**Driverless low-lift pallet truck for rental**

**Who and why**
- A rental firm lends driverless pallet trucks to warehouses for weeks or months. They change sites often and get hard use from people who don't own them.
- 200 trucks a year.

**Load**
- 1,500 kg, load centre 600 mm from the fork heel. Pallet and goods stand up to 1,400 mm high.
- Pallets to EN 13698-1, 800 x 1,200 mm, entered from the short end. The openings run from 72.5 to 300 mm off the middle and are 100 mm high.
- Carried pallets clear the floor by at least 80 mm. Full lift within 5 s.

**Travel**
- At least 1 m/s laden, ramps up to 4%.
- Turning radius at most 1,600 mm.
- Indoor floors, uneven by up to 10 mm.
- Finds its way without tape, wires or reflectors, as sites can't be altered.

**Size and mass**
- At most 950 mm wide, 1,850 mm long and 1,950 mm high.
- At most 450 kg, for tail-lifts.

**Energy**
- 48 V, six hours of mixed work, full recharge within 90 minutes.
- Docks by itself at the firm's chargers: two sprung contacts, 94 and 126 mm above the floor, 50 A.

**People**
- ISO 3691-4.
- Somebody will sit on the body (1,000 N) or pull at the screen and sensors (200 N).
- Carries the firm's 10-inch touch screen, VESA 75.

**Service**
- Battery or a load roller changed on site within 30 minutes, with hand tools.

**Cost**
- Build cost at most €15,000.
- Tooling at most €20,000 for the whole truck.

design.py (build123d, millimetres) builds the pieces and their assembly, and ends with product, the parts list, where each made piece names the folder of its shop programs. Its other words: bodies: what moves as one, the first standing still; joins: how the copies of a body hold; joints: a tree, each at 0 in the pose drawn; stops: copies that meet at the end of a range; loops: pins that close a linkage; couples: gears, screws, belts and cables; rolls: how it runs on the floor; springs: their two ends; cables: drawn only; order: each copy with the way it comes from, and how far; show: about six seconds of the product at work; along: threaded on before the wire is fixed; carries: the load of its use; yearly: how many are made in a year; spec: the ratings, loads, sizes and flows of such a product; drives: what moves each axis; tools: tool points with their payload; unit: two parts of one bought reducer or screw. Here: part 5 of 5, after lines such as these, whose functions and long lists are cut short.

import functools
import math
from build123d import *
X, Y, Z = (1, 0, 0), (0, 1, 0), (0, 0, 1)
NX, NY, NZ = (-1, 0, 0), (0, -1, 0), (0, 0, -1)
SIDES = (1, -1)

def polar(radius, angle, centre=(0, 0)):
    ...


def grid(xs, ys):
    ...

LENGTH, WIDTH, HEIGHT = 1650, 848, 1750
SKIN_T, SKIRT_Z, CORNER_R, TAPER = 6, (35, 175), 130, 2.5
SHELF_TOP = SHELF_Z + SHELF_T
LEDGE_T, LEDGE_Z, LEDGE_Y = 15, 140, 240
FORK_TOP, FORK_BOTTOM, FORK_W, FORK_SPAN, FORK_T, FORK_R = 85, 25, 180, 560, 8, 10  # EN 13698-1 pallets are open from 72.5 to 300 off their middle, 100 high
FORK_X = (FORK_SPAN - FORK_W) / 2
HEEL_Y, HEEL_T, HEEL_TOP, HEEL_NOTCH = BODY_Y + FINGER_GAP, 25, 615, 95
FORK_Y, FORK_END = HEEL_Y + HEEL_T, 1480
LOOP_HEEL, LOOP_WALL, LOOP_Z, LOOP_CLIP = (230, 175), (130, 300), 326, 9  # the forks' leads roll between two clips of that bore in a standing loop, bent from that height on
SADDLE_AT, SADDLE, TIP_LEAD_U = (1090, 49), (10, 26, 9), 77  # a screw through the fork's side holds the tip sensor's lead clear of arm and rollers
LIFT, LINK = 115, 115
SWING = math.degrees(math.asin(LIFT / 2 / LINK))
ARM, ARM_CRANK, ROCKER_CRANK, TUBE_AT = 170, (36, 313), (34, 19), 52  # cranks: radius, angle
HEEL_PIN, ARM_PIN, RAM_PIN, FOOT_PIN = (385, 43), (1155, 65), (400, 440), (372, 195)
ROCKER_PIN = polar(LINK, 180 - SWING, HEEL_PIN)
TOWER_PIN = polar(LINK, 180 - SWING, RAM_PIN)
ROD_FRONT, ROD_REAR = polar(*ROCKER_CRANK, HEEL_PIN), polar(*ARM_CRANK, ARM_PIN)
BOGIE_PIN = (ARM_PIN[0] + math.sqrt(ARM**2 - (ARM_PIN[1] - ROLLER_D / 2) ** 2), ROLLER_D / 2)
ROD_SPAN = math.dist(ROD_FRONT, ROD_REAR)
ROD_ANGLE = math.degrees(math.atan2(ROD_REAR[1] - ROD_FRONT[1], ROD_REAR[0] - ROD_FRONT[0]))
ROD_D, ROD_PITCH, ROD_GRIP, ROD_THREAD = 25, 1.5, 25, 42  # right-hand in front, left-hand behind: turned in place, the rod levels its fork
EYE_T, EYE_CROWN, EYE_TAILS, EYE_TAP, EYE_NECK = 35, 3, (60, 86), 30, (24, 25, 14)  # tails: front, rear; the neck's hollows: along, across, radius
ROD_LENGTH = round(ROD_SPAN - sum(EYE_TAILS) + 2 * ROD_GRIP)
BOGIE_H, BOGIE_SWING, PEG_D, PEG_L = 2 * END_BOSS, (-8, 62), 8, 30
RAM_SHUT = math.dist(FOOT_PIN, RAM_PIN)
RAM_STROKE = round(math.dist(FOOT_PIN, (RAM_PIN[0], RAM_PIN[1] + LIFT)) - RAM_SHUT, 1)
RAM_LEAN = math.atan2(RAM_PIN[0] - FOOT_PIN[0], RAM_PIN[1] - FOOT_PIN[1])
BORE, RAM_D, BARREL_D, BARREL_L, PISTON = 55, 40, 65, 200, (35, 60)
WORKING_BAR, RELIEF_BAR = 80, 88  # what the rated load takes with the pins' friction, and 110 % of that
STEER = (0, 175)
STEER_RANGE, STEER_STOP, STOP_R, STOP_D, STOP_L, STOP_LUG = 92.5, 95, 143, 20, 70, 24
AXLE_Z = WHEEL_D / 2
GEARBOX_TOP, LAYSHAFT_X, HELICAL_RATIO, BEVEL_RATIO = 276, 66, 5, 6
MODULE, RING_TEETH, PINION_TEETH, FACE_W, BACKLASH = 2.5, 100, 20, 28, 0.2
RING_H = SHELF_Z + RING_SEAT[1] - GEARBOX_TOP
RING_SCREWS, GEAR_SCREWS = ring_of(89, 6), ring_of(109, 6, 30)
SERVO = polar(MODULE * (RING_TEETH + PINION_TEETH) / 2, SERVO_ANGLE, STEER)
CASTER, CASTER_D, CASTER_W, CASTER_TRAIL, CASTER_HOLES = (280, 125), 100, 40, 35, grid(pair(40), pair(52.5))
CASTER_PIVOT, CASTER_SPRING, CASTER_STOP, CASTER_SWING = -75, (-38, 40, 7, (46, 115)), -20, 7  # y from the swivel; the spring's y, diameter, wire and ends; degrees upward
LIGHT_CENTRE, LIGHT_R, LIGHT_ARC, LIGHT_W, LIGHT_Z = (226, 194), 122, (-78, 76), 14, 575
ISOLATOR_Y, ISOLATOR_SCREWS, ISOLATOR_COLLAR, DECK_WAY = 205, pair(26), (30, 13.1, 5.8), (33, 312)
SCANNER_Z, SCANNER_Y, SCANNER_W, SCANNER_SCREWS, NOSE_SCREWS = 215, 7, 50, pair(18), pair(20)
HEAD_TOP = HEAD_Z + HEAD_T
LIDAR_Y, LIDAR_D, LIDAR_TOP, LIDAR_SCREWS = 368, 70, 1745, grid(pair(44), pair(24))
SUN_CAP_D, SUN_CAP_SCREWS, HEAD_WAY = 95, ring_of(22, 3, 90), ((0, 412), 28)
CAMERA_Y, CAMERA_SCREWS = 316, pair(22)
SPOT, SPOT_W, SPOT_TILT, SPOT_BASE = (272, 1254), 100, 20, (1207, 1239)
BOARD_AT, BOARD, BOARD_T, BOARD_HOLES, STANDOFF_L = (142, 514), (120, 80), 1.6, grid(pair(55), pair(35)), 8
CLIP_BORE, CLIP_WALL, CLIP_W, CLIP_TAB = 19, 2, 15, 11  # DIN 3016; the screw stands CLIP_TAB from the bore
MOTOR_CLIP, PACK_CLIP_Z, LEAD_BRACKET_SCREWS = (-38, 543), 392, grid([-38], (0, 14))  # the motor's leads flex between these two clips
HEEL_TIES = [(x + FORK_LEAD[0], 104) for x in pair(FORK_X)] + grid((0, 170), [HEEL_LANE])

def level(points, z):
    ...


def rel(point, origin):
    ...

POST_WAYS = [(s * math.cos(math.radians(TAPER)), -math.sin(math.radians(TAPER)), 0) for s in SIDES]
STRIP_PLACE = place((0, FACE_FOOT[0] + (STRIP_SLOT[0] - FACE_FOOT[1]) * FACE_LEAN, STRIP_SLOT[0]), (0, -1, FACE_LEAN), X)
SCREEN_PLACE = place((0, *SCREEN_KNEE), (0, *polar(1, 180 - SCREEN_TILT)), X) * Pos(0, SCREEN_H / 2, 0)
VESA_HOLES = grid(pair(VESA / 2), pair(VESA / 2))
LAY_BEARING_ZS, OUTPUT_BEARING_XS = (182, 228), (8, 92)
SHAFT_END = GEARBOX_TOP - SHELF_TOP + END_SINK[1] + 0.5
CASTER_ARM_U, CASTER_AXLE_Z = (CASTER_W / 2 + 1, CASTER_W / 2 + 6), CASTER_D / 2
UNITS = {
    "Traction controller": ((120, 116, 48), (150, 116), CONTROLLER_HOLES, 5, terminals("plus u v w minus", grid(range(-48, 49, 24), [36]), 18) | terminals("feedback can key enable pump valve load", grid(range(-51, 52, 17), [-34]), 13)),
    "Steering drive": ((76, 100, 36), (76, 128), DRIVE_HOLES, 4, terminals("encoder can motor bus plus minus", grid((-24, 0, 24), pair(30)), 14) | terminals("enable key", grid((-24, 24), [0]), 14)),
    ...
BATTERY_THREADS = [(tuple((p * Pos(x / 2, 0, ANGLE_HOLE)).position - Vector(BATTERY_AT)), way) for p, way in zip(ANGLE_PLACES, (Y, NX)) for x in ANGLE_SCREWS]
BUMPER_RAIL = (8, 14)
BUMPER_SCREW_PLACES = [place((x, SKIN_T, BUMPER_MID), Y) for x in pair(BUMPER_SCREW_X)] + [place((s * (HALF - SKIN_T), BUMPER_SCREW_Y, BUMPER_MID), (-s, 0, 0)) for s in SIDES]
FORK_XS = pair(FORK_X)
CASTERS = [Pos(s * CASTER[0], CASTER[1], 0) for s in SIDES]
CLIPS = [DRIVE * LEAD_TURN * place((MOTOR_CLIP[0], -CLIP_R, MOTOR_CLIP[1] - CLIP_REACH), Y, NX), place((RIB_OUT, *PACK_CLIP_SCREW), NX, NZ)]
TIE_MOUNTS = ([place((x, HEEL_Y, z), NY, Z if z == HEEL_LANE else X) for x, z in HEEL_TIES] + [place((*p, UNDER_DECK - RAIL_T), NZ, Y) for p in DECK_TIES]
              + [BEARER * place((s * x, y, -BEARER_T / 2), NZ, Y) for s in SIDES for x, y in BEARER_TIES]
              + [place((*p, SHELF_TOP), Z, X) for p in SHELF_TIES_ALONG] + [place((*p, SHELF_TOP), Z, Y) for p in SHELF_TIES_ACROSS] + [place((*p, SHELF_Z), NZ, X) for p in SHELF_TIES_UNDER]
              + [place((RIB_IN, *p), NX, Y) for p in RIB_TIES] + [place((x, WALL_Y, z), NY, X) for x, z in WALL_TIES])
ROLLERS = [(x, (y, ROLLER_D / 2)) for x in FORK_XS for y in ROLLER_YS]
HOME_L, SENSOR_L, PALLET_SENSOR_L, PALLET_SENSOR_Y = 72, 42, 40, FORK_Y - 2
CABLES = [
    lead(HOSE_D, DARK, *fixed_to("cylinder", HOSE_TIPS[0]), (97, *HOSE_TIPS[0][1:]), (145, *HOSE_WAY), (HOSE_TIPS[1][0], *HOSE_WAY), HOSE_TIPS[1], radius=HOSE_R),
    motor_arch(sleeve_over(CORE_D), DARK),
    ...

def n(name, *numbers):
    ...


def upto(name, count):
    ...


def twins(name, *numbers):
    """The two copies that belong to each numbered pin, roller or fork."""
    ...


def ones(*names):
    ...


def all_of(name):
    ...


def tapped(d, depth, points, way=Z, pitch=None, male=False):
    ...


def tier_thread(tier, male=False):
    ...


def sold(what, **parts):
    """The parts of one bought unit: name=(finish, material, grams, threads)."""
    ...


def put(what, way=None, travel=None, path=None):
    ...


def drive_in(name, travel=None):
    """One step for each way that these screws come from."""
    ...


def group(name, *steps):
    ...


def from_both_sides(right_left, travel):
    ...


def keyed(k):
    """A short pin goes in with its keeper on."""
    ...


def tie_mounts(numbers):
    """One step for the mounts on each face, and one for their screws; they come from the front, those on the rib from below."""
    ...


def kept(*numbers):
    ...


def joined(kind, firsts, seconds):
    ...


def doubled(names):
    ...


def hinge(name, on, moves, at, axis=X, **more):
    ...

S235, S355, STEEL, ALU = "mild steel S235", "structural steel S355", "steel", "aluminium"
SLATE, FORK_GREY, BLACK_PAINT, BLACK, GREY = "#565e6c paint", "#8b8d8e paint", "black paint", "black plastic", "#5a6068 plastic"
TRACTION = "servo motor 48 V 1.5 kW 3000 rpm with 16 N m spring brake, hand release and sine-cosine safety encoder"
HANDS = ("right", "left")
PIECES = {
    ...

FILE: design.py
    **sold(TRACTION, Traction_stator=("#30343a paint", STEEL, 8200), Traction_rotor=("steel", STEEL, 3000), Traction_brake=("zinc steel", STEEL, 1900, tapped(4, 8, level(LEAD_BRACKET_SCREWS, 44), NZ)), Traction_encoder=(BLACK, ALU, 120)),
    **sold("sealed four-point slewing bearing with outer gear, module 2.5, 100 teeth", Ring_gear=("steel", STEEL, 3800), Slewing_inner_ring=("steel", STEEL, 3100, tapped(10, 22, level(RING_SCREWS, RING_H), NZ))),
    **sold("servo gear motor 48 V 400 W 3000 rpm with absolute encoder and 40:1 planetary gearbox", Steering_gearbox=("aluminium", STEEL, 2300), Steering_servo=(BLACK_PAINT, ALU, 1400), Steering_shaft=("steel", STEEL, 290, tapped(8, 19, [(0, 0, SHAFT_END)]))),
    **sold("lithium iron phosphate battery 48 V 50 Ah with management board, thermistors, handles and fused charging plug", Battery=("#23406e paint", STEEL, 28000, [t for p, way in BATTERY_THREADS for t in tapped(6, 12, [p], way)])),
    **sold("traction controller 48 V 150 A with key input, precharge, safe stop input, analogue input and brake output, CAN", Traction_controller=(BLACK, ALU, 1400)),
    **sold("servo drive 48 V 30 A with logic supply and safe torque off, CAN", Steering_drive=(GREY, ALU, 400)),
    **sold("configurable two-channel safety relay 24 V with stop zones, mode and hold-to-run inputs, safe speed and direction, monitored reset, feedback loop and CAN", Safety_relay=("yellow plastic", "PC", 300)),
    **sold("DC contactor 48 V 150 A with mirror contact, 24 V coil with diode", Contactor=(BLACK, "PBT-GF30", 480)),
    **sold("fuse 125 A 80 V in holder", Main_fuse=(BLACK, "PBT-GF30", 90)),
    **sold("fuse holder, four ways, with fuses of 5, 10, 30 and 40 A, 58 V", Branch_fuses=(BLACK, "PBT-GF30", 95)),
    **sold("blocking diode module 80 V 60 A with voltage monitor", Charging_diode=(BLACK, ALU, 150)),
    **sold("charging socket 48 V 20 A, touch-proof, with cap", Service_socket=(BLACK, "PA6", 45)),
    **sold("sounder 24 V 1 W", Sounder=(BLACK, "ABS", 40)),
    **sold("M12 socket, four poles, on a screw-down base", Light_socket=(BLACK, "PA6", 25, tapped(12, 8, [(0, 0, UNITS["Light socket"][0][2])], Z, 1, True))),
    **sold("M12 plug, four poles, on a coiled lead that stretches to 700", Light_plug=(BLACK, "PA6", 15, tapped(12, 8, [(0, 0, 0)], Z, 1))),
    **sold("fanless navigation computer 24 V 25 W with CAN and WLAN", Computer=("aluminium", ALU, 1000)),
    **sold("Ethernet switch, 5 ports with 24 V power over Ethernet, 24 V 4 W", Ethernet_switch=(GREY, ALU, 260)),
    **sold("DC converter 48 V to 24 V 240 W, fused", Converter=("aluminium", ALU, 420)),
    **sold("inductive proximity switch, block, 10 mm range, 24 V", Height_switch=("orange plastic", "PBT-GF30", 40)),
    **sold("inductive proximity switch M12, 4 mm range, 24 V", Home_switch=("chrome", "brass", 35, tapped(12, HOME_L - 21, [(0, 0, -4)], NZ, 1, True))),
    **sold("photoelectric sensor M18, 24 V, 400 mm, with two opposed outputs", Tip_sensor=(BLACK, "brass", 40, tapped(18, SENSOR_L - 8, [(0, 0, 0)], NZ, 1, True))),
    **sold("photoelectric sensor M12, short, 24 V, 50 mm", Pallet_sensor=(BLACK, "brass", 18, tapped(12, PALLET_SENSOR_L - 8, [(0, 0, 0)], NZ, 1, True))),
    **sold("lock nut M18 x 1 for sensors", Sensor_lock_nut=("chrome", "brass", 8, tapped(18, 4, [(0, 0, 0)], Z, 1))),
    **sold("lock nut M12 x 1 for sensors", Pallet_sensor_nut=("chrome", "brass", 4, tapped(12, 4, [(0, 0, 0)], Z, 1))),
    **sold("hexagon spacer M3 x 8, male and female", Standoff=("brass", "brass", 2, tapped(3, 4.5, [(0, 0, 0)], NZ, male=True) + tapped(3, 6, [(0, 0, STANDOFF_L)], NZ))),
    **sold("safety bumper 26 high, 34 deep in front and 24 at the sides, on aluminium rail, made to order", Bumper=("black rubber", "rubber EPDM", 780),
           Bumper_rail=("aluminium", ALU, 480, [t for p in BUMPER_SCREW_PLACES for t in tapped(6, BUMPER_RAIL[0], [tuple((p * Pos(0, 0, -SKIN_T)).position)], tuple(-Plane(p).z_dir))])),
    **sold("laser obstacle scanner 24 V 4 W with switched fields", Obstacle_scanner=("#2a2c30 plastic", ALU, 100, tapped(4, 8, level(grid(SCANNER_SCREWS, [0]), 0))), Obstacle_scanner_window=(BLACK, "PC", 30)),

    **sold("navigation lidar 360 degrees 24 V 10 W", Lidar_base=("#2a2c30 plastic", ALU, 450), Lidar_window=("#1b8fb0 plastic", "PC", 200), Lidar_top=("#2a2c30 plastic", ALU, 60, tapped(4, 6.5, level(SUN_CAP_SCREWS, LIDAR_TOP - HEAD_TOP), NZ))),
    **sold("depth camera, Ethernet, 24 V 4 W", Depth_camera=("#3a3c40 plastic", ALU, 120, tapped(4, 8, level(grid(CAMERA_SCREWS, [0]), 0)))),
    **sold("touch display 10 inch 24 V 12 W, VESA 75", Screen_case=("#39414d plastic", "PC-ABS", 1000, tapped(4, 9, level(VESA_HOLES, 0))), Screen_glass=("#6f8aa3 plastic", "glass", 140)),
    **sold("red LED warning spot 24 V 8 W", Warning_spot=(BLACK_PAINT, ALU, 420, [t for s in SIDES for t in tapped(6, 10, [(s * SPOT_W / 2, 0, 0)], (-s, 0, 0))]), Warning_spot_lens=("#f0281a plastic", "PC", 45)),
    **sold("green LED beacon 24 V 2 W on wall base", Beacon_base=("#19bfa2 plastic", "PC", 60), Beacon_lens=("#d8fff2 plastic", "PC", 25)),
    **sold("LED signal lamp, two tiers, 24 V 2 W", Stack_light_base=("#8a3a34 plastic", "PC", 30, tapped(12, 12, [(0, 0, 0)], NZ, 1, True) + tier_thread(0, True)),
           Stack_light_green=("#0e8a70 plastic", "PC", 25, tier_thread(0) + tier_thread(1, True)), Stack_light_amber=("#d9ab1c plastic", "PC", 20, tier_thread(1))),
    **sold("WLAN whip aerial, M12 stud", Aerial=(BLACK, "ABS", 45, tapped(12, 12, [(0, 0, 0)], NZ, 1, True))),
    **{f"{where} LED tape": {"bought": f"white LED tape 8 mm, 24 V 2 W, self-adhesive, {where.lower()}", "finish": "white plastic", "material": "PET", "grams": 3} for where in ("Right", "Left", "Centre")},
    **sold("emergency stop button 22 mm, turn to release", Stop_button_collar=("chrome", "zinc", 40, tapped(22, 19, [(0, 0, -1)], NZ, 1.5, True)), Emergency_stop_button=("#e8382c plastic", "PC", 12)),
    **sold("metal push button 22 mm", Start_button=("chrome", "zinc", 40, tapped(22, 19, [(0, 0, -1)], NZ, 1.5, True))),
    **sold("selector switch 22 mm, hand and automatic", Selector_bezel=("chrome", "zinc", 35, tapped(22, 19, [(0, 0, -1)], NZ, 1.5, True)), Selector_knob=(BLACK, "PC", 6)),
    **sold("contact block, two poles, with fixing collar", Contact_block=(BLACK, "PBT-GF30", 35, tapped(22, 16, [(0, 0, 0)], NZ, 1.5))),
    **sold("battery disconnect switch 48 V 150 A", Isolator=(BLACK, "PBT-GF30", 380, tapped(5, 10, [(0, y, 0) for y in ISOLATOR_SCREWS], NZ) + tapped(8, 12, [(0, 0, SKIN_T + 6)], male=True))),
    **sold("red knob M8", Isolator_knob=("#e8382c plastic", "PA6", 45, tapped(8, 14, [(0, 0, 0)]))),
    **sold("chromed collar washer 30 x 13 x 5.8", Isolator_collar=("chrome", "brass")),
    **sold("lifting eye bolt DIN 580 M12", Lifting_eye=("zinc steel", STEEL, 180, tapped(12, 20.5, [(0, 0, 0)], NZ, male=True))),
    **sold("compression limiter for M6, 8 x 4.7", Cover_sleeve=("zinc steel", STEEL)),
    **sold("brass spacer sleeve for M6, 8 x 7.1", Terminal_sleeve=("brass", "brass")),
    **sold("push-in cable grommet 9 x 4", Lead_bush=("black rubber", "rubber EPDM", 1)),
    **sold("grommet 14 x 9", Grommet=("black rubber", "rubber EPDM", 2)),
    **sold("long grommet 48 x 43", Shelf_grommet_48=("black rubber", "rubber EPDM", 11)),
    **sold("long grommet 36 x 31", Shelf_grommet_36=("black rubber", "rubber EPDM", 8)),
    **sold("long grommet 44 x 39", Deck_grommet=("black rubber", "rubber EPDM", 13)),
    **sold("long grommet 30 x 25", Hose_grommet=("black rubber", "rubber EPDM", 6)),
    **sold("grommet 30 x 25 for a 15 mm wall", Wall_grommet=("black rubber", "rubber EPDM", 5)),
    **sold("edge trim for 20 mm plate, cut to length", Rib_grommet=("black rubber", "rubber EPDM", 14)),
    **sold(f"rubber-lined cable clip DIN 3016, {CLIP_BORE} x {CLIP_W}", Lead_clip=("zinc steel", STEEL, 14)),
    **sold(f"rubber-lined cable clip DIN 3016, {LOOP_CLIP} x {CLIP_W}", Loop_clip=("zinc steel", STEEL, 9)),
    **sold("screw-on cable tie mount for M4", Tie_mount=(BLACK, "PA6", 2)),
    **sold("cable saddle with M5 insert", Lead_saddle=(BLACK, "PA6", 4, tapped(5, SADDLE[2], [(0, 0, 0)]))),
}
for name, tail in zip(("Front rod eye", "Rear rod eye"), EYE_TAILS):
    PIECES[name]["threads"] = tapped(ROD_D, EYE_TAP, [(0, tail, 0)], NY, ROD_PITCH)
PIECES["Pull rod"]["threads"] = [t for z, way in ((0, Z), (ROD_LENGTH, NZ)) for t in tapped(ROD_D, ROD_THREAD, [(0, 0, z)], way, ROD_PITCH, True)]

GEARBOX_PARTS = ones("Gearbox housing", "Gearbox cover") + upto("Pinion shaft bearing", 2) + upto("Output bearing", 2)
MOTOR_PARTS = ones("Traction stator", "Traction brake", "Traction encoder")
BODIES = {
    "chassis": ones("Drive shelf"),
    "drive unit": GEARBOX_PARTS + MOTOR_PARTS + ones("Ring gear", "Lead bracket", "Lead clip", "Clip screw, thread lock")
    + all_of("Motor screw, thread lock") + all_of("Ring gear screw, thread lock") + all_of("Lead bracket screw, thread lock"),
    "drive wheel": ones("Output shaft", "Drive wheel rim", "Drive tyre") + all_of("Wheel screw, thread lock"),
    "pinion shaft": ones("Pinion shaft"),
    "traction rotor": ones("Traction rotor", "Input pinion"),
    "steering pinion": ones("Steering shaft", "Steering pinion", "Pinion washer", "Pinion screw, thread lock"),
    "cylinder": ones("Cylinder barrel", "Hose adaptor", "Hose end", "Hose nut"),
    "ram": ones("Cylinder ram"),
    "rocker": upto("Rocker lever", 4) + ones("Rocker tube") + upto("Flanged bush", 4) + kept(1, 2, 5, 6) + twins("Support washer", 5, 6) + twins("Spacer ring", 3, 4),
    "upper link": upto("Upper link", 2) + ones("Link bar") + upto("Link bush", 4),
    "fork frame": ones("Heel plate") + [c for name in ("Fork", "Tip rim", "Tip plate", "Ram bracket", "Tip sensor", "Sensor lock nut", "Pallet sensor", "Pallet sensor nut", "Lead saddle", "Saddle screw") for c in upto(name, 2)]
    + [c for name in ("Fork web", "Pivot pin", "Grease nipple", "Roll pin") for c in upto(name, 4)] + upto("Shim", 8) + n("Cable gland", 2, 3) + n("Long pin", 2) + n("Roll pin", 7) + twins("Support washer", 8)
    + ones("Loop clip", "Loop clip screw, thread lock") + upto("Tie mount", len(HEEL_TIES)) + upto("Tie mount screw", len(HEEL_TIES)),
}
JOINTS = [
    hinge("steer", "chassis", "drive unit", (*STEER, GEARBOX_TOP + FACE_W / 2), Z, range=[-STEER_RANGE, STEER_RANGE]),  # the controller's limits; the solid stops stand 2.5 further
    hinge("steering pinion", "chassis", "steering pinion", (*SERVO, SHELF_TOP + 10), Z),
    hinge("traction", "drive unit", "drive wheel", (OUTPUT_BEARING_XS[0] + 7, STEER[1], AXLE_Z)),
    hinge("pinion shaft", "drive unit", "pinion shaft", (LAYSHAFT_X, STEER[1], LAY_BEARING_ZS[1]), Z),
    hinge("traction rotor", "drive unit", "traction rotor", (*STEER, GEARBOX_TOP + 22), Z),
    hinge("cylinder", "chassis", "cylinder", (0, *FOOT_PIN)),
    {"name": "lift", "type": "slide", "on": "cylinder", "moves": "ram", "at": [0, *FOOT_PIN], "axis": [0, math.sin(RAM_LEAN), math.cos(RAM_LEAN)], "range": [0, RAM_STROKE]},
    hinge("rocker", "chassis", "rocker", (FORK_X, *ROCKER_PIN)),
    hinge("heel", "rocker", "fork frame", (FORK_X, *HEEL_PIN)),
    hinge("upper link", "chassis", "upper link", (0, *TOWER_PIN)),
]
LOOPS = [{"between": [body, "fork frame"], "at": [0, *RAM_PIN], "axis": X} for body in ("ram", "upper link")]
WHEELS = [["traction", "Drive tyre-1"]]
FORK_STEPS, STOP_LIST, SPRINGS = [], [], []
for k, (hand, x) in enumerate(zip(HANDS, FORK_XS), 1):
    rollers, out = (2 * k - 1, 2 * k), (X, NX)[k - 1]
    BODIES |= {
        f"{hand} rod": [f"{name}-{k}" for name in ("Pull rod", "Front rod eye", "Rear rod eye", "Rod lock nut", "Left-hand lock nut")] + twins("Eye bush", k, k + 2) + n("Eye nipple", k, k + 2),
        f"{hand} arm": twins("Arm crank", k) + twins("Arm side", k) + twins("Bogie stop", k) + n("Arm bridge", k) + twins("Flanged bush", k + 2) + kept(k + 2)
        + n("Bogie pin", k) + n("Roll pin", k + 7) + twins("Spacer ring", k),
        f"{hand} bogie": twins("Bogie plate", k) + twins("Bogie bush", k) + n("Roller axle", *rollers) + n("Bearing spacer", *rollers)
        + twins("Circlip 20", *rollers) + twins("Bearing inner ring", *rollers) + twins("Support washer", *rollers),
        **{f"roller {r}": n("Roller core", r) + n("Roller tyre", r) + twins("Bearing outer ring", r) for r in rollers},
        f"{hand} caster": n("Caster fork", k) + n("Caster spring", k),
        f"{hand} caster arm": n("Caster arm", k),
        f"{hand} caster wheel": n("Caster wheel", k),
    }
    caster_x = CASTERS[k - 1].position.X
    JOINTS += [
        hinge(f"{hand} rod", "rocker", f"{hand} rod", (x, *ROD_FRONT)),
        hinge(f"{hand} arm", "fork frame", f"{hand} arm", (x, *ARM_PIN)),
        # The bogie swings freely and the floor sets it; it has its whole swing only with the forks raised
        hinge(f"{hand} bogie", f"{hand} arm", f"{hand} bogie", (x, *BOGIE_PIN), range=list(BOGIE_SWING), after={"lift": RAM_STROKE}, holds_by="load"),
        *(hinge(f"roller {r}", f"{hand} bogie", f"roller {r}", (x, *ROLLERS[r - 1][1])) for r in rollers),
        hinge(f"{hand} caster", "chassis", f"{hand} caster", (caster_x, CASTER[1], LEDGE_Z - 15), Z),
        hinge(f"{hand} caster arm", f"{hand} caster", f"{hand} caster arm", (caster_x, CASTER[1] + CASTER_PIVOT, CASTER_AXLE_Z), range=[0, CASTER_SWING], holds_by="load"),
        hinge(f"{hand} caster wheel", f"{hand} caster arm", f"{hand} caster wheel", (caster_x, CASTER[1] + CASTER_TRAIL, CASTER_AXLE_Z)),
    ]
    LOOPS.append({"between": [f"{hand} rod", f"{hand} arm"], "at": [x, *ROD_REAR], "axis": X})
    STOP_LIST += [{"joint": f"{hand} bogie", "at": end, "between": [f"Bogie plate-{2 * k}", f"Bogie stop-{2 * k}"]} for end in BOGIE_SWING]
    STOP_LIST += [{"joint": f"{hand} caster arm", "at": end, "between": [f"Caster arm-{k}", f"Caster fork-{k}"]} for end in (0, CASTER_SWING)]
    low, high = ([caster_x, CASTER[1] + CASTER_SPRING[0], z] for z in CASTER_SPRING[3])
    SPRINGS.append({"copy": f"Caster spring-{k}", "from": [f"{hand} caster arm", low], "to": [f"{hand} caster", high]})
    WHEELS += [[f"roller {r}", f"Roller tyre-{r}"] for r in rollers] + [[f"{hand} caster wheel", f"Caster wheel-{k}"]]
    along = [0, *polar(1, ROD_ANGLE)]
    against = [-v for v in along]
    FORK_STEPS += [
        *(group(f"roller {r}", put(n("Roller core", r) + n("Roller tyre", r)), put(n("Bearing outer ring", 2 * r - 1) + n("Bearing inner ring", 2 * r - 1), X, 20), put(n("Bearing spacer", r), NX, 60),
                put(n("Bearing outer ring", 2 * r) + n("Bearing inner ring", 2 * r), NX, 20), put(n("Roller axle", r), X, 100), *from_both_sides(twins("Support washer", r), 20)) for r in rollers),
        *(group(f"bogie plate {p}", put(n("Bogie plate", p)), put(n("Bogie bush", p), X, 12)) for p in rollers),
        group(f"{hand} bogie", put(f"@bogie plate {2 * k}"), *(put(f"@roller {r}", X, 20) for r in rollers), put(f"@bogie plate {2 * k - 1}", X, 20),
              *(step for r in rollers for step in from_both_sides(twins("Circlip 20", r), 6))),
        group(f"{hand} rod", put(n("Pull rod", k)), put(n("Rod lock nut", k), against, 40), put(n("Front rod eye", k), against, 40),
              put(n("Left-hand lock nut", k), along, 40), put(n("Rear rod eye", k), along, 40), *(step for eye in (k, k + 2) for step in from_both_sides(twins("Eye bush", eye), 20)),
              put(n("Eye nipple", k, k + 2), (0, *polar(1, ROD_ANGLE + 90)), 8)),
        group(f"{hand} arm", put(n("Arm bridge", k)), put(twins("Arm crank", k), NY, 20), *from_both_sides(twins("Arm side", k), 20), *from_both_sides(twins("Flanged bush", k + 2), 20),
              *from_both_sides(twins("Bogie stop", k), 32), put(f"@{hand} bogie", NZ, 70), put(twins("Spacer ring", k), NZ, 40), put(n("Bogie pin", k), out, 145), put(n("Roll pin", k + 7), NZ, 40)),
    ]

WELDS = (joined("weld", upto("Rib", 2) + upto("Link tower", 2) + upto("Cylinder cheek", 2) + ones("Rear wall"), ones("Drive shelf"))
         + joined("weld", upto("Rib", 2) + upto("Cylinder cheek", 2) + ones("Hoop", "Deck doubler"), ones("Rear wall"))
         + joined("weld", ones("Deck doubler", "Skirt") + upto("Cover post", 2), ones("Hoop")) + joined("weld", upto("Cover bearer", 2), ones("Deck doubler"))
         + joined("weld", upto("Caster ledge", 2) + upto("Cover post", 2) + upto("Cover tab", 2), ones("Skirt"))
         + joined("weld", upto("Caster ledge", 2), upto("Rib", 2))
         + joined("weld", upto("Fork web", 4) + upto("Fork", 2) + upto("Ram bracket", 2), ones("Heel plate"))
         + joined("weld", upto("Fork web", 4), doubled(upto("Fork", 2))) + joined("weld", upto("Tip rim", 2), upto("Fork", 2)) + joined("weld", upto("Tip plate", 2), upto("Tip rim", 2))
         + joined("weld", upto("Rocker lever", 4), ones("Rocker tube")) + joined("weld", upto("Upper link", 2), ones("Link bar"))
         + [j for name in ("Arm crank", "Arm side") for j in joined("weld", upto(name, 4), doubled(upto("Arm bridge", 2)))]
         + joined("weld", ones("Mast foot", "Mast cap", "Aerial bracket"), ones("Lower mast")) + joined("weld", ones("Head plate", "Mast flange"), ones("Upper mast")))  # MIG; the upper mast TIG
PRESSED = (joined("press", upto("Flanged bush", 8), upto("Rocker lever", 4) + upto("Arm crank", 4)) + joined("press", upto("Eye bush", 8), doubled(upto("Front rod eye", 2) + upto("Rear rod eye", 2)))
           + joined("press", upto("Long bush", 2), upto("Rib", 2)) + joined("press", upto("Link bush", 4), doubled(upto("Upper link", 2))) + joined("press", upto("Bogie bush", 4), upto("Bogie plate", 4))
           + joined("press", upto("Roll pin", 9), n("Fork web", 2, 3, 2, 3) + n("Cylinder cheek", 2) + ones("Link tower", "Ram bracket") + n("Arm side", 1, 4))
           + joined("press", upto("Bearing outer ring", 8), doubled(upto("Roller core", 4))) + joined("press", upto("Steering stop", 2), ones("Drive shelf"))
           + joined("press", upto("Foot dowel", 2), ones("Deck doubler")) + joined("press", upto("Cap dowel", 2), ones("Mast cap"))
           + joined("press", upto("Bogie stop", 4), upto("Arm side", 4)) + joined("press", ones("Lead bush"), ones("Skirt")) + joined("press", ones("Input pinion"), ones("Traction rotor")))
CLIPPED = joined("snap", upto("Circlip 20", 8), doubled(upto("Roller axle", 4)))
LENSES, CARRIERS, TAPES = (ones(*(f"{where} {what}" for where in ("Right", "Left", "Centre"))) for what in ("lens", "carrier", "LED tape"))
BONDED = joined("glue", LENSES + CARRIERS[:2], ones("Cover")) + joined("glue", CARRIERS[2:], LENSES[2:]) + joined("glue", TAPES, CARRIERS)

RAM_DOWN = [0, -math.sin(RAM_LEAN), -math.cos(RAM_LEAN)]
SCREEN_OUT, STRIP_IN = list(Plane(SCREEN_PLACE).z_dir), list(-Plane(STRIP_PLACE).z_dir)
TAPE_WAYS = [(s * x, y, 0) for s in SIDES for x, y in [polar(1, LIGHT_ARC[0] + LIGHT_ARC[1] / 2)]] + [[-v for v in STRIP_IN]]
# Weldments are reamed and powder coated before anything is fitted to them; the leads go in before the cover
ORDER = [
    group("inner frame", put("Drive shelf-1"), put(upto("Rib", 2), NZ, 30), put(upto("Cylinder cheek", 2), NZ, 30)),  # milled and reamed before the rest is welded on
    put("@inner frame"), put(upto("Link tower", 2), Z, 30), put("Rear wall-1", Y, 30),
    group("hoop", put("Hoop-1"), put("Deck doubler-1", NZ, 30), put(upto("Cover bearer", 2), NZ, 30)), put("@hoop", Z, 620), put("Skirt-1", NY, 350), put(upto("Caster ledge", 2), NZ, 130),
    put(upto("Cover post", 2), NZ, 470), put(upto("Cover tab", 2), Z, 30),
    *from_both_sides(upto("Long bush", 2), 30), *from_both_sides(upto("Rib grommet", 2), 25), put("Hose grommet-1", X, 25), put(upto("Shelf grommet 48", 2) + ones("Shelf grommet 36"), Z, 25),
    put("Wall grommet-1", NY, 20), *tie_mounts(range(len(HEEL_TIES), len(TIE_MOUNTS))), put("Service socket-1", NX, 32), *drive_in("Socket screw"),
    put(ones("Bumper", "Bumper rail"), NY, 470), *drive_in("Bumper screw, thread lock"), put("Lead bush-1", Y, 10),
    group("charging plate", put("Charging block-1"), put(upto("Charging bar", 2), NY, 12), put(upto("Terminal sleeve", 4), Y, 10), put(upto("Terminal washer", 4), Y, 10), *drive_in("Charging bar screw, thread lock"),
          put(upto("Terminal nut", 4), Y, 14)), put("@charging plate", NY, 20), *drive_in("Charging block screw, thread lock"),
    put([c for part in ("plate", "fork", "arm", "spring", "wheel") for c in upto(f"Caster {part}", 2)], NZ, 120), *drive_in("Caster screw, thread lock"),
    group("power panel", put("Power panel-1"), put(ones("Traction controller", "Steering drive", "Safety relay", "Main fuse", "Branch fuses") + upto("Contactor", 3), NY, 20),
          *drive_in("Controller screw, thread lock"), *drive_in("Power unit screw"), put(upto("Standoff", 4), NY, 10), put("IO board-1", NY, 10), *drive_in("Board screw")),
    put("@power panel", path=[[0, -20, 0], [0, 0, 4], [0, -420, 0]]), *drive_in("Power panel screw"),
    group("control panel", put("Control panel-1"), put(ones("Computer", "Ethernet switch", "Converter"), NX, 20), *drive_in("Control unit screw, thread lock")),
    put("@control panel", NY, 350), *drive_in("Control panel screw", 200),
    group("power pack", put("Pump block-1"), put("Pump motor-1", Z, 20), put("Oil tank-1", NZ, 20), *drive_in("Pump screw"), put("Lowering valve-1", Y, 20), put("Hose adaptor-2", Y, 12), put("Pressure sensor-1", X, 12),
          put("Pack plate-1", NX, 10), *drive_in("Pack screw, thread lock")),
    put("@power pack", path=[[14, 0, 0], [0, 0, 20], [220, 0, 0]]), *drive_in("Pack plate screw, thread lock"), put(upto("Steering stop", 2), Z, 65),
    # The input pinion comes loose with the gearbox, is pressed onto the motor's shaft and goes in with the motor
    group("steered drive", put(GEARBOX_PARTS + ones("Input pinion", "Pinion shaft", "Output shaft")), put(ones("Drive wheel rim", "Drive tyre"), NX, 60), *drive_in("Wheel screw, thread lock"),
          put(MOTOR_PARTS + ones("Traction rotor"), Z, 30), *drive_in("Motor screw, thread lock"), put(ones("Ring gear", "Slewing inner ring"), Z, 260), *drive_in("Ring gear screw, thread lock")),
    put("@steered drive", NZ, 520), *(put(n("Slewing ring screw, thread lock", *half), path=[[0, 0, 170], [s * 450, 0, 0]]) for s, half in zip(SIDES, ((1, 2, 6), (3, 4, 5)))), put("Home switch-1", path=[[0, 0, 70], [0, 30, 0], [-110, 0, 0], [0, -380, 0]]),
    put(ones("Cylinder barrel", "Cylinder ram"), RAM_DOWN, 460), put("Hose adaptor-1", X, 12),
    put(twins("Shim", 5), NZ, 50), put("Pivot pin-5", X, 112), put("Roll pin-5", Y, 70), put("Grease nipple-5", X, 8), *(put(n("Hose end", k) + n("Hose nut", k), way, 12) for k, way in ((1, X), (2, Y))),
    *FORK_STEPS,
    group("linkage", put("Rocker tube-1"), put("Rocker lever-2", X, 80), put("Rocker lever-1", X, 40), put("Rocker lever-3", NX, 80), put("Rocker lever-4", NX, 40),
          *(step for k in (1, 2) for step in from_both_sides(twins("Flanged bush", k), 20)),
          *(step for k, hand in enumerate(HANDS, 1) for step in (put(f"@{hand} rod", Y, 60), *keyed(k), put(f"@{hand} arm", Y, 80), *keyed(k + 2)))),
    group("fork frame", put("Heel plate-1"), put(upto("Fork web", 4), NZ, 80), put(upto("Fork", 2), Z, 70), put(upto("Tip rim", 2), Y, 20), put(upto("Tip plate", 2), Z, 20), put(upto("Ram bracket", 2), NY, 20),
          *tie_mounts(range(len(HEEL_TIES))), put(upto("Tip sensor", 2), Y, 50), put(upto("Pallet sensor", 2), NY, HEEL_T + 5),
          put(upto("Sensor lock nut", 2), path=[[0, -40, 0], [0, 0, -40]]), put(upto("Pallet sensor nut", 2), NY, 20), put("@linkage", NZ, 120), put(upto("Shim", 8), NZ, 60),
          *(put(n(name, k, k + 2), out, travel) for name, travel in (("Pivot pin", 150), ("Grease nipple", 8)) for k, out in enumerate((X, NX), 1)), put(n("Roll pin", 1, 2), NZ, 45), put(n("Roll pin", 3, 4), Z, 40),
          put(n("Cable gland", 2, 3), NY, 10), put(upto("Lead saddle", 2), NZ, 40), *drive_in("Saddle screw"), put("Loop clip-1", NY, 10), put("Loop clip screw, thread lock-1", NY, 14)),
    put("Loop clip-2", Y, 10), put("Loop clip screw, thread lock-2", Y, 14),  # with the fork frame standing 240 off
    put("@fork frame", Y, 240), put(twins("Spacer ring", 3, 4), NZ, 45), put(twins("Support washer", 5, 6), NZ, 45), *keyed(5), *keyed(6),
    group("upper link", put("Link bar-1"), *from_both_sides(upto("Upper link", 2), 30), put(n("Link bush", 1, 2), X, 20), put(n("Link bush", 3, 4), NX, 20)),
    put("@upper link", path=[[0, 0, 72], [0, -30, 0], [-160, 0, 0], [0, -420, 0]]), put(twins("Support washer", 7, 8), path=[[0, 0, 60], [-160, 0, 0], [0, -420, 0]]),
    put("Long pin-1", NX, 105), put("Long pin-2", path=[[-160, 0, 0], [0, -420, 0]]), put("Roll pin-6", NY, 45), put("Roll pin-7", path=[[0, 0, 60], [-160, 0, 0], [0, -420, 0]]),
    put(upto("Height switch", 2), path=[[-60, 0, 0], [0, -430, 0]]), put(all_of("Height switch screw, thread lock"), path=[[0, -50, 0], [-60, 0, 0], [0, -380, 0]]),
    put("Sounder-1", NY, 440), *drive_in("Sounder screw"),
    group("steering motor", put(ones("Steering gearbox", "Steering servo", "Steering shaft")), put("Steering pinion-1", NZ, 50), put("Pinion washer-1", NZ, 10), *drive_in("Pinion screw, thread lock")),
    put("@steering motor", path=[[0, 0, 58], [0, -320, 0]]), *drive_in("Servo screw, thread lock"),
    put(upto("Stop button collar", 2) + upto("Emergency stop button", 2) + upto("Start button", 2) + ones("Selector bezel", "Selector knob"), Z, 25), put(upto("Contact block", 5), path=[[0, 0, -18], [0, -90, 0]]),
    put(upto("Lifting eye", 2) + ones("Cable gland"), Z, 25), put(n("Lead saddle", 3, 4), NZ, 10), *drive_in("Deck saddle screw"),
    group("battery", put("Battery-1"), put("Battery angle-1", NY, 10), put("Battery angle-2", X, 10), *drive_in("Battery screw, thread lock")), put("@battery", NY, 440), *drive_in("Battery angle screw, thread lock"),
    group("head", put("Upper mast-1"), put("Mast flange-1", NZ, 20), put("Head plate-1", Z, 20), put(upto("Head cheek", 2), NZ, 20), *drive_in("Cheek screw"), put("Depth camera-1", Z, 20), *drive_in("Camera screw"),
          put(ones("Lidar base", "Lidar window", "Lidar top"), Z, 40), *drive_in("Lidar screw"), put("Head hood-1", Z, 110), *drive_in("Hood screw, thread lock"), put("Sun cap-1", Z, 10), *drive_in("Sun cap screw, thread lock")),
    group("mast", put("Mast foot-1"), put("Lower mast-1", Z, 20), put("Mast cap-1", Z, 20), put("Aerial bracket-1", Y, 80), put(upto("Cap dowel", 2), Z, 10), put(n("Grommet", 1, 2), X, 8), put(n("Grommet", 3, 4), NX, 8)),
    put("@mast", Z, 20), *drive_in("Mast screw, thread lock"), put(upto("Foot dowel", 2), path=[[0, 0, 40], [0, -100, 0]]), put("Deck grommet-1", NZ, 32), put("@head", Z, 20), *drive_in("Upper mast screw, thread lock"),
    put("Harness tray-1", path=[[0, 0, -2], [0, -440, 0]]), put(all_of("Tray screw, thread lock"), path=[[0, 0, -20], [0, -280, 0]]),
    put("Isolator-1", path=[[0, 0, -30], [0, -250, 0]]), *drive_in("Isolator screw"), put("Isolator collar-1", Z, 20), put("Isolator knob-1", Z, 20),
    put("Lead bracket-1", path=[[0, 0, 10], [-60, 0, 0], [0, -220, 0]]), put(all_of("Lead bracket screw, thread lock"), path=[[0, 0, 45], [0, -280, 0]]),
    *(put(n(name, k), path=[list(Plane(clip).z_dir * 20), [-50, 0, 0], [0, -220, 0]]) for k, clip in enumerate(CLIPS, 1) for name in ("Lead clip", "Clip screw, thread lock")),
    put(ones("Beacon base", "Beacon lens"), NY, 20), *drive_in("Beacon screw"),
    put("Spot bracket-1", NY, 20), *drive_in("Spot bracket screw, thread lock"), put(ones("Warning spot", "Warning spot lens"), NY, 90), *drive_in("Spot screw, thread lock"),
    put(upto("Aerial", 2) + ones("Stack light base", "Stack light green", "Stack light amber"), Z, 15), put(upto("Stud nut", 3), NZ, 12),
    put(ones("Charging diode", "Light socket"), Z, 20), *drive_in("Diode screw, thread lock"), *drive_in("Light socket screw"),
    group("scanner", put("Scanner bracket-1"), put(ones("Obstacle scanner", "Obstacle scanner window"), Z, 20), *drive_in("Scanner screw, thread lock")), put("@scanner", NY, 30), *drive_in("Scanner bracket screw, thread lock"),
    *(group(f"{where} light", put(carrier), put(tape, way, 10)) for where, carrier, tape, way in zip((*HANDS, "centre"), CARRIERS, TAPES, TAPE_WAYS)),
    group("cover", put("Cover-1"), put(LENSES[:2], NZ, 40), put(LENSES[2], STRIP_IN, 15), put("@right light", NZ, 40), put("@left light", NZ, 40), put("@centre light", STRIP_IN, 10)),
    put("Light plug-1", Z, 12), put("@cover", NY, 360),  # plugged in while the cover stands in front of the truck
    *(put(twins("Cover sleeve", k), way, 8) for k, way in enumerate(POST_WAYS, 1)), *drive_in("Cover screw"),
    group("screen", put(ones("Screen case", "Screen glass")), put("Screen stand-1", [-v for v in SCREEN_OUT], 10), *drive_in("Screen screw")), put("@screen", path=[[0, 0, 60], [0, -200, 0]]), *drive_in("Stand screw, thread lock"),
]


def crank_angle(centre, radius, other, reach):
    """The angle of a crank whose pin lies at that reach from another point."""
    span = math.dist(centre, other)
    return math.degrees(math.atan2(*rel(other, centre)[::-1]) + math.acos((radius**2 + span**2 - reach**2) / (2 * radius * span)))


def lifted(share):
    """The ram at that share of its stroke, the bogies level on the floor."""
    rocker = crank_angle(TOWER_PIN, LINK, FOOT_PIN, RAM_SHUT + share * RAM_STROKE) + SWING
    arm = ARM_CRANK[1] - crank_angle(ARM_PIN, ARM_CRANK[0], polar(ROCKER_CRANK[0], ROCKER_CRANK[1] + rocker, HEEL_PIN), ROD_SPAN)
    return {"move": {"lift": share * RAM_STROKE, **{f"{hand} bogie": round(arm + 1, 1) % 360 - 1 for hand in HANDS}}, "seconds": 0.4, "steady": True}


def ram_force(bar):
    return round(bar / 10 * math.pi * BORE**2 / 4, -2)


PAYLOAD_KG, LOAD_CENTRE = 1500, 600
product = {
    "name": "Autonomous pallet truck AGV, 1500 kg",
    "yearly": 200,
    "pieces": PIECES,
    "bodies": BODIES,
    "joins": WELDS + PRESSED + CLIPPED + BONDED,
    "joints": JOINTS,
    "stops": STOP_LIST,
    "springs": SPRINGS,
    "loops": LOOPS,
    "couples": [
        {"follows": "steering pinion", "drive": "steer", "ratio": -RING_TEETH / PINION_TEETH, "between": ones("Steering pinion", "Ring gear")},
        {"follows": "pinion shaft", "drive": "traction", "ratio": BEVEL_RATIO, "between": ones("Pinion shaft", "Output shaft"), "unit": True},
        {"follows": "traction rotor", "drive": "pinion shaft", "ratio": -HELICAL_RATIO, "between": ones("Input pinion", "Pinion shaft"), "unit": True},
    ],
    "drives": [
        {"joint": "traction", "by": ones("Traction stator", "Traction rotor"), "rated": 132, "peak": 330, "speed": 600, "brake": True},  # 4.8 N m x 30 x 0.92; 1.2 m/s
        {"joint": "steer", "by": ones("Steering servo", "Steering shaft"), "rated": 215, "peak": 430, "speed": 90},  # 1.27 N m x 200 x 0.85; the peak is the drive's current limit
        {"joint": "lift", "by": ones("Cylinder barrel", "Cylinder ram"), "rated": ram_force(WORKING_BAR), "peak": ram_force(RELIEF_BAR), "speed": 35, "brake": True},
    ],
    "tools": [{"on": "Fork-1", "at": [FORK_X, FORK_Y + LOAD_CENTRE, FORK_TOP], "payload_kg": PAYLOAD_KG}],  # both forks share it
    "carries": [{"on": upto("Fork", 2), "newtons": round(PAYLOAD_KG * 9.81)}],
    "rolls": {"along": NY, "wheels": WHEELS, "driven_by": "traction"},
    "cables": CABLES,
    "order": ORDER,
    "show": [
        {"move": {"traction": -360}, "seconds": 1.5},
        *(lifted(k / 4) for k in (1, 2, 3, 4)),
        {"light": True, "move": {"traction": 360}, "seconds": 2},
        {"move": {"steer": STEER_RANGE}, "seconds": 1},
        {"move": {"steer": 0}, "seconds": 1},
        *(lifted(k / 4) for k in (3, 2, 1, 0)),
    ],
    "spec": {"size": [WIDTH, LENGTH, HEIGHT], "grams": 400000, "volts": 48, "watts": 380, "run_hours": 6, "mates": [["Screen case-1", "VESA 75"]], "loads": [{"in": "Cylinder barrel-1", "bar": 140}]},
}
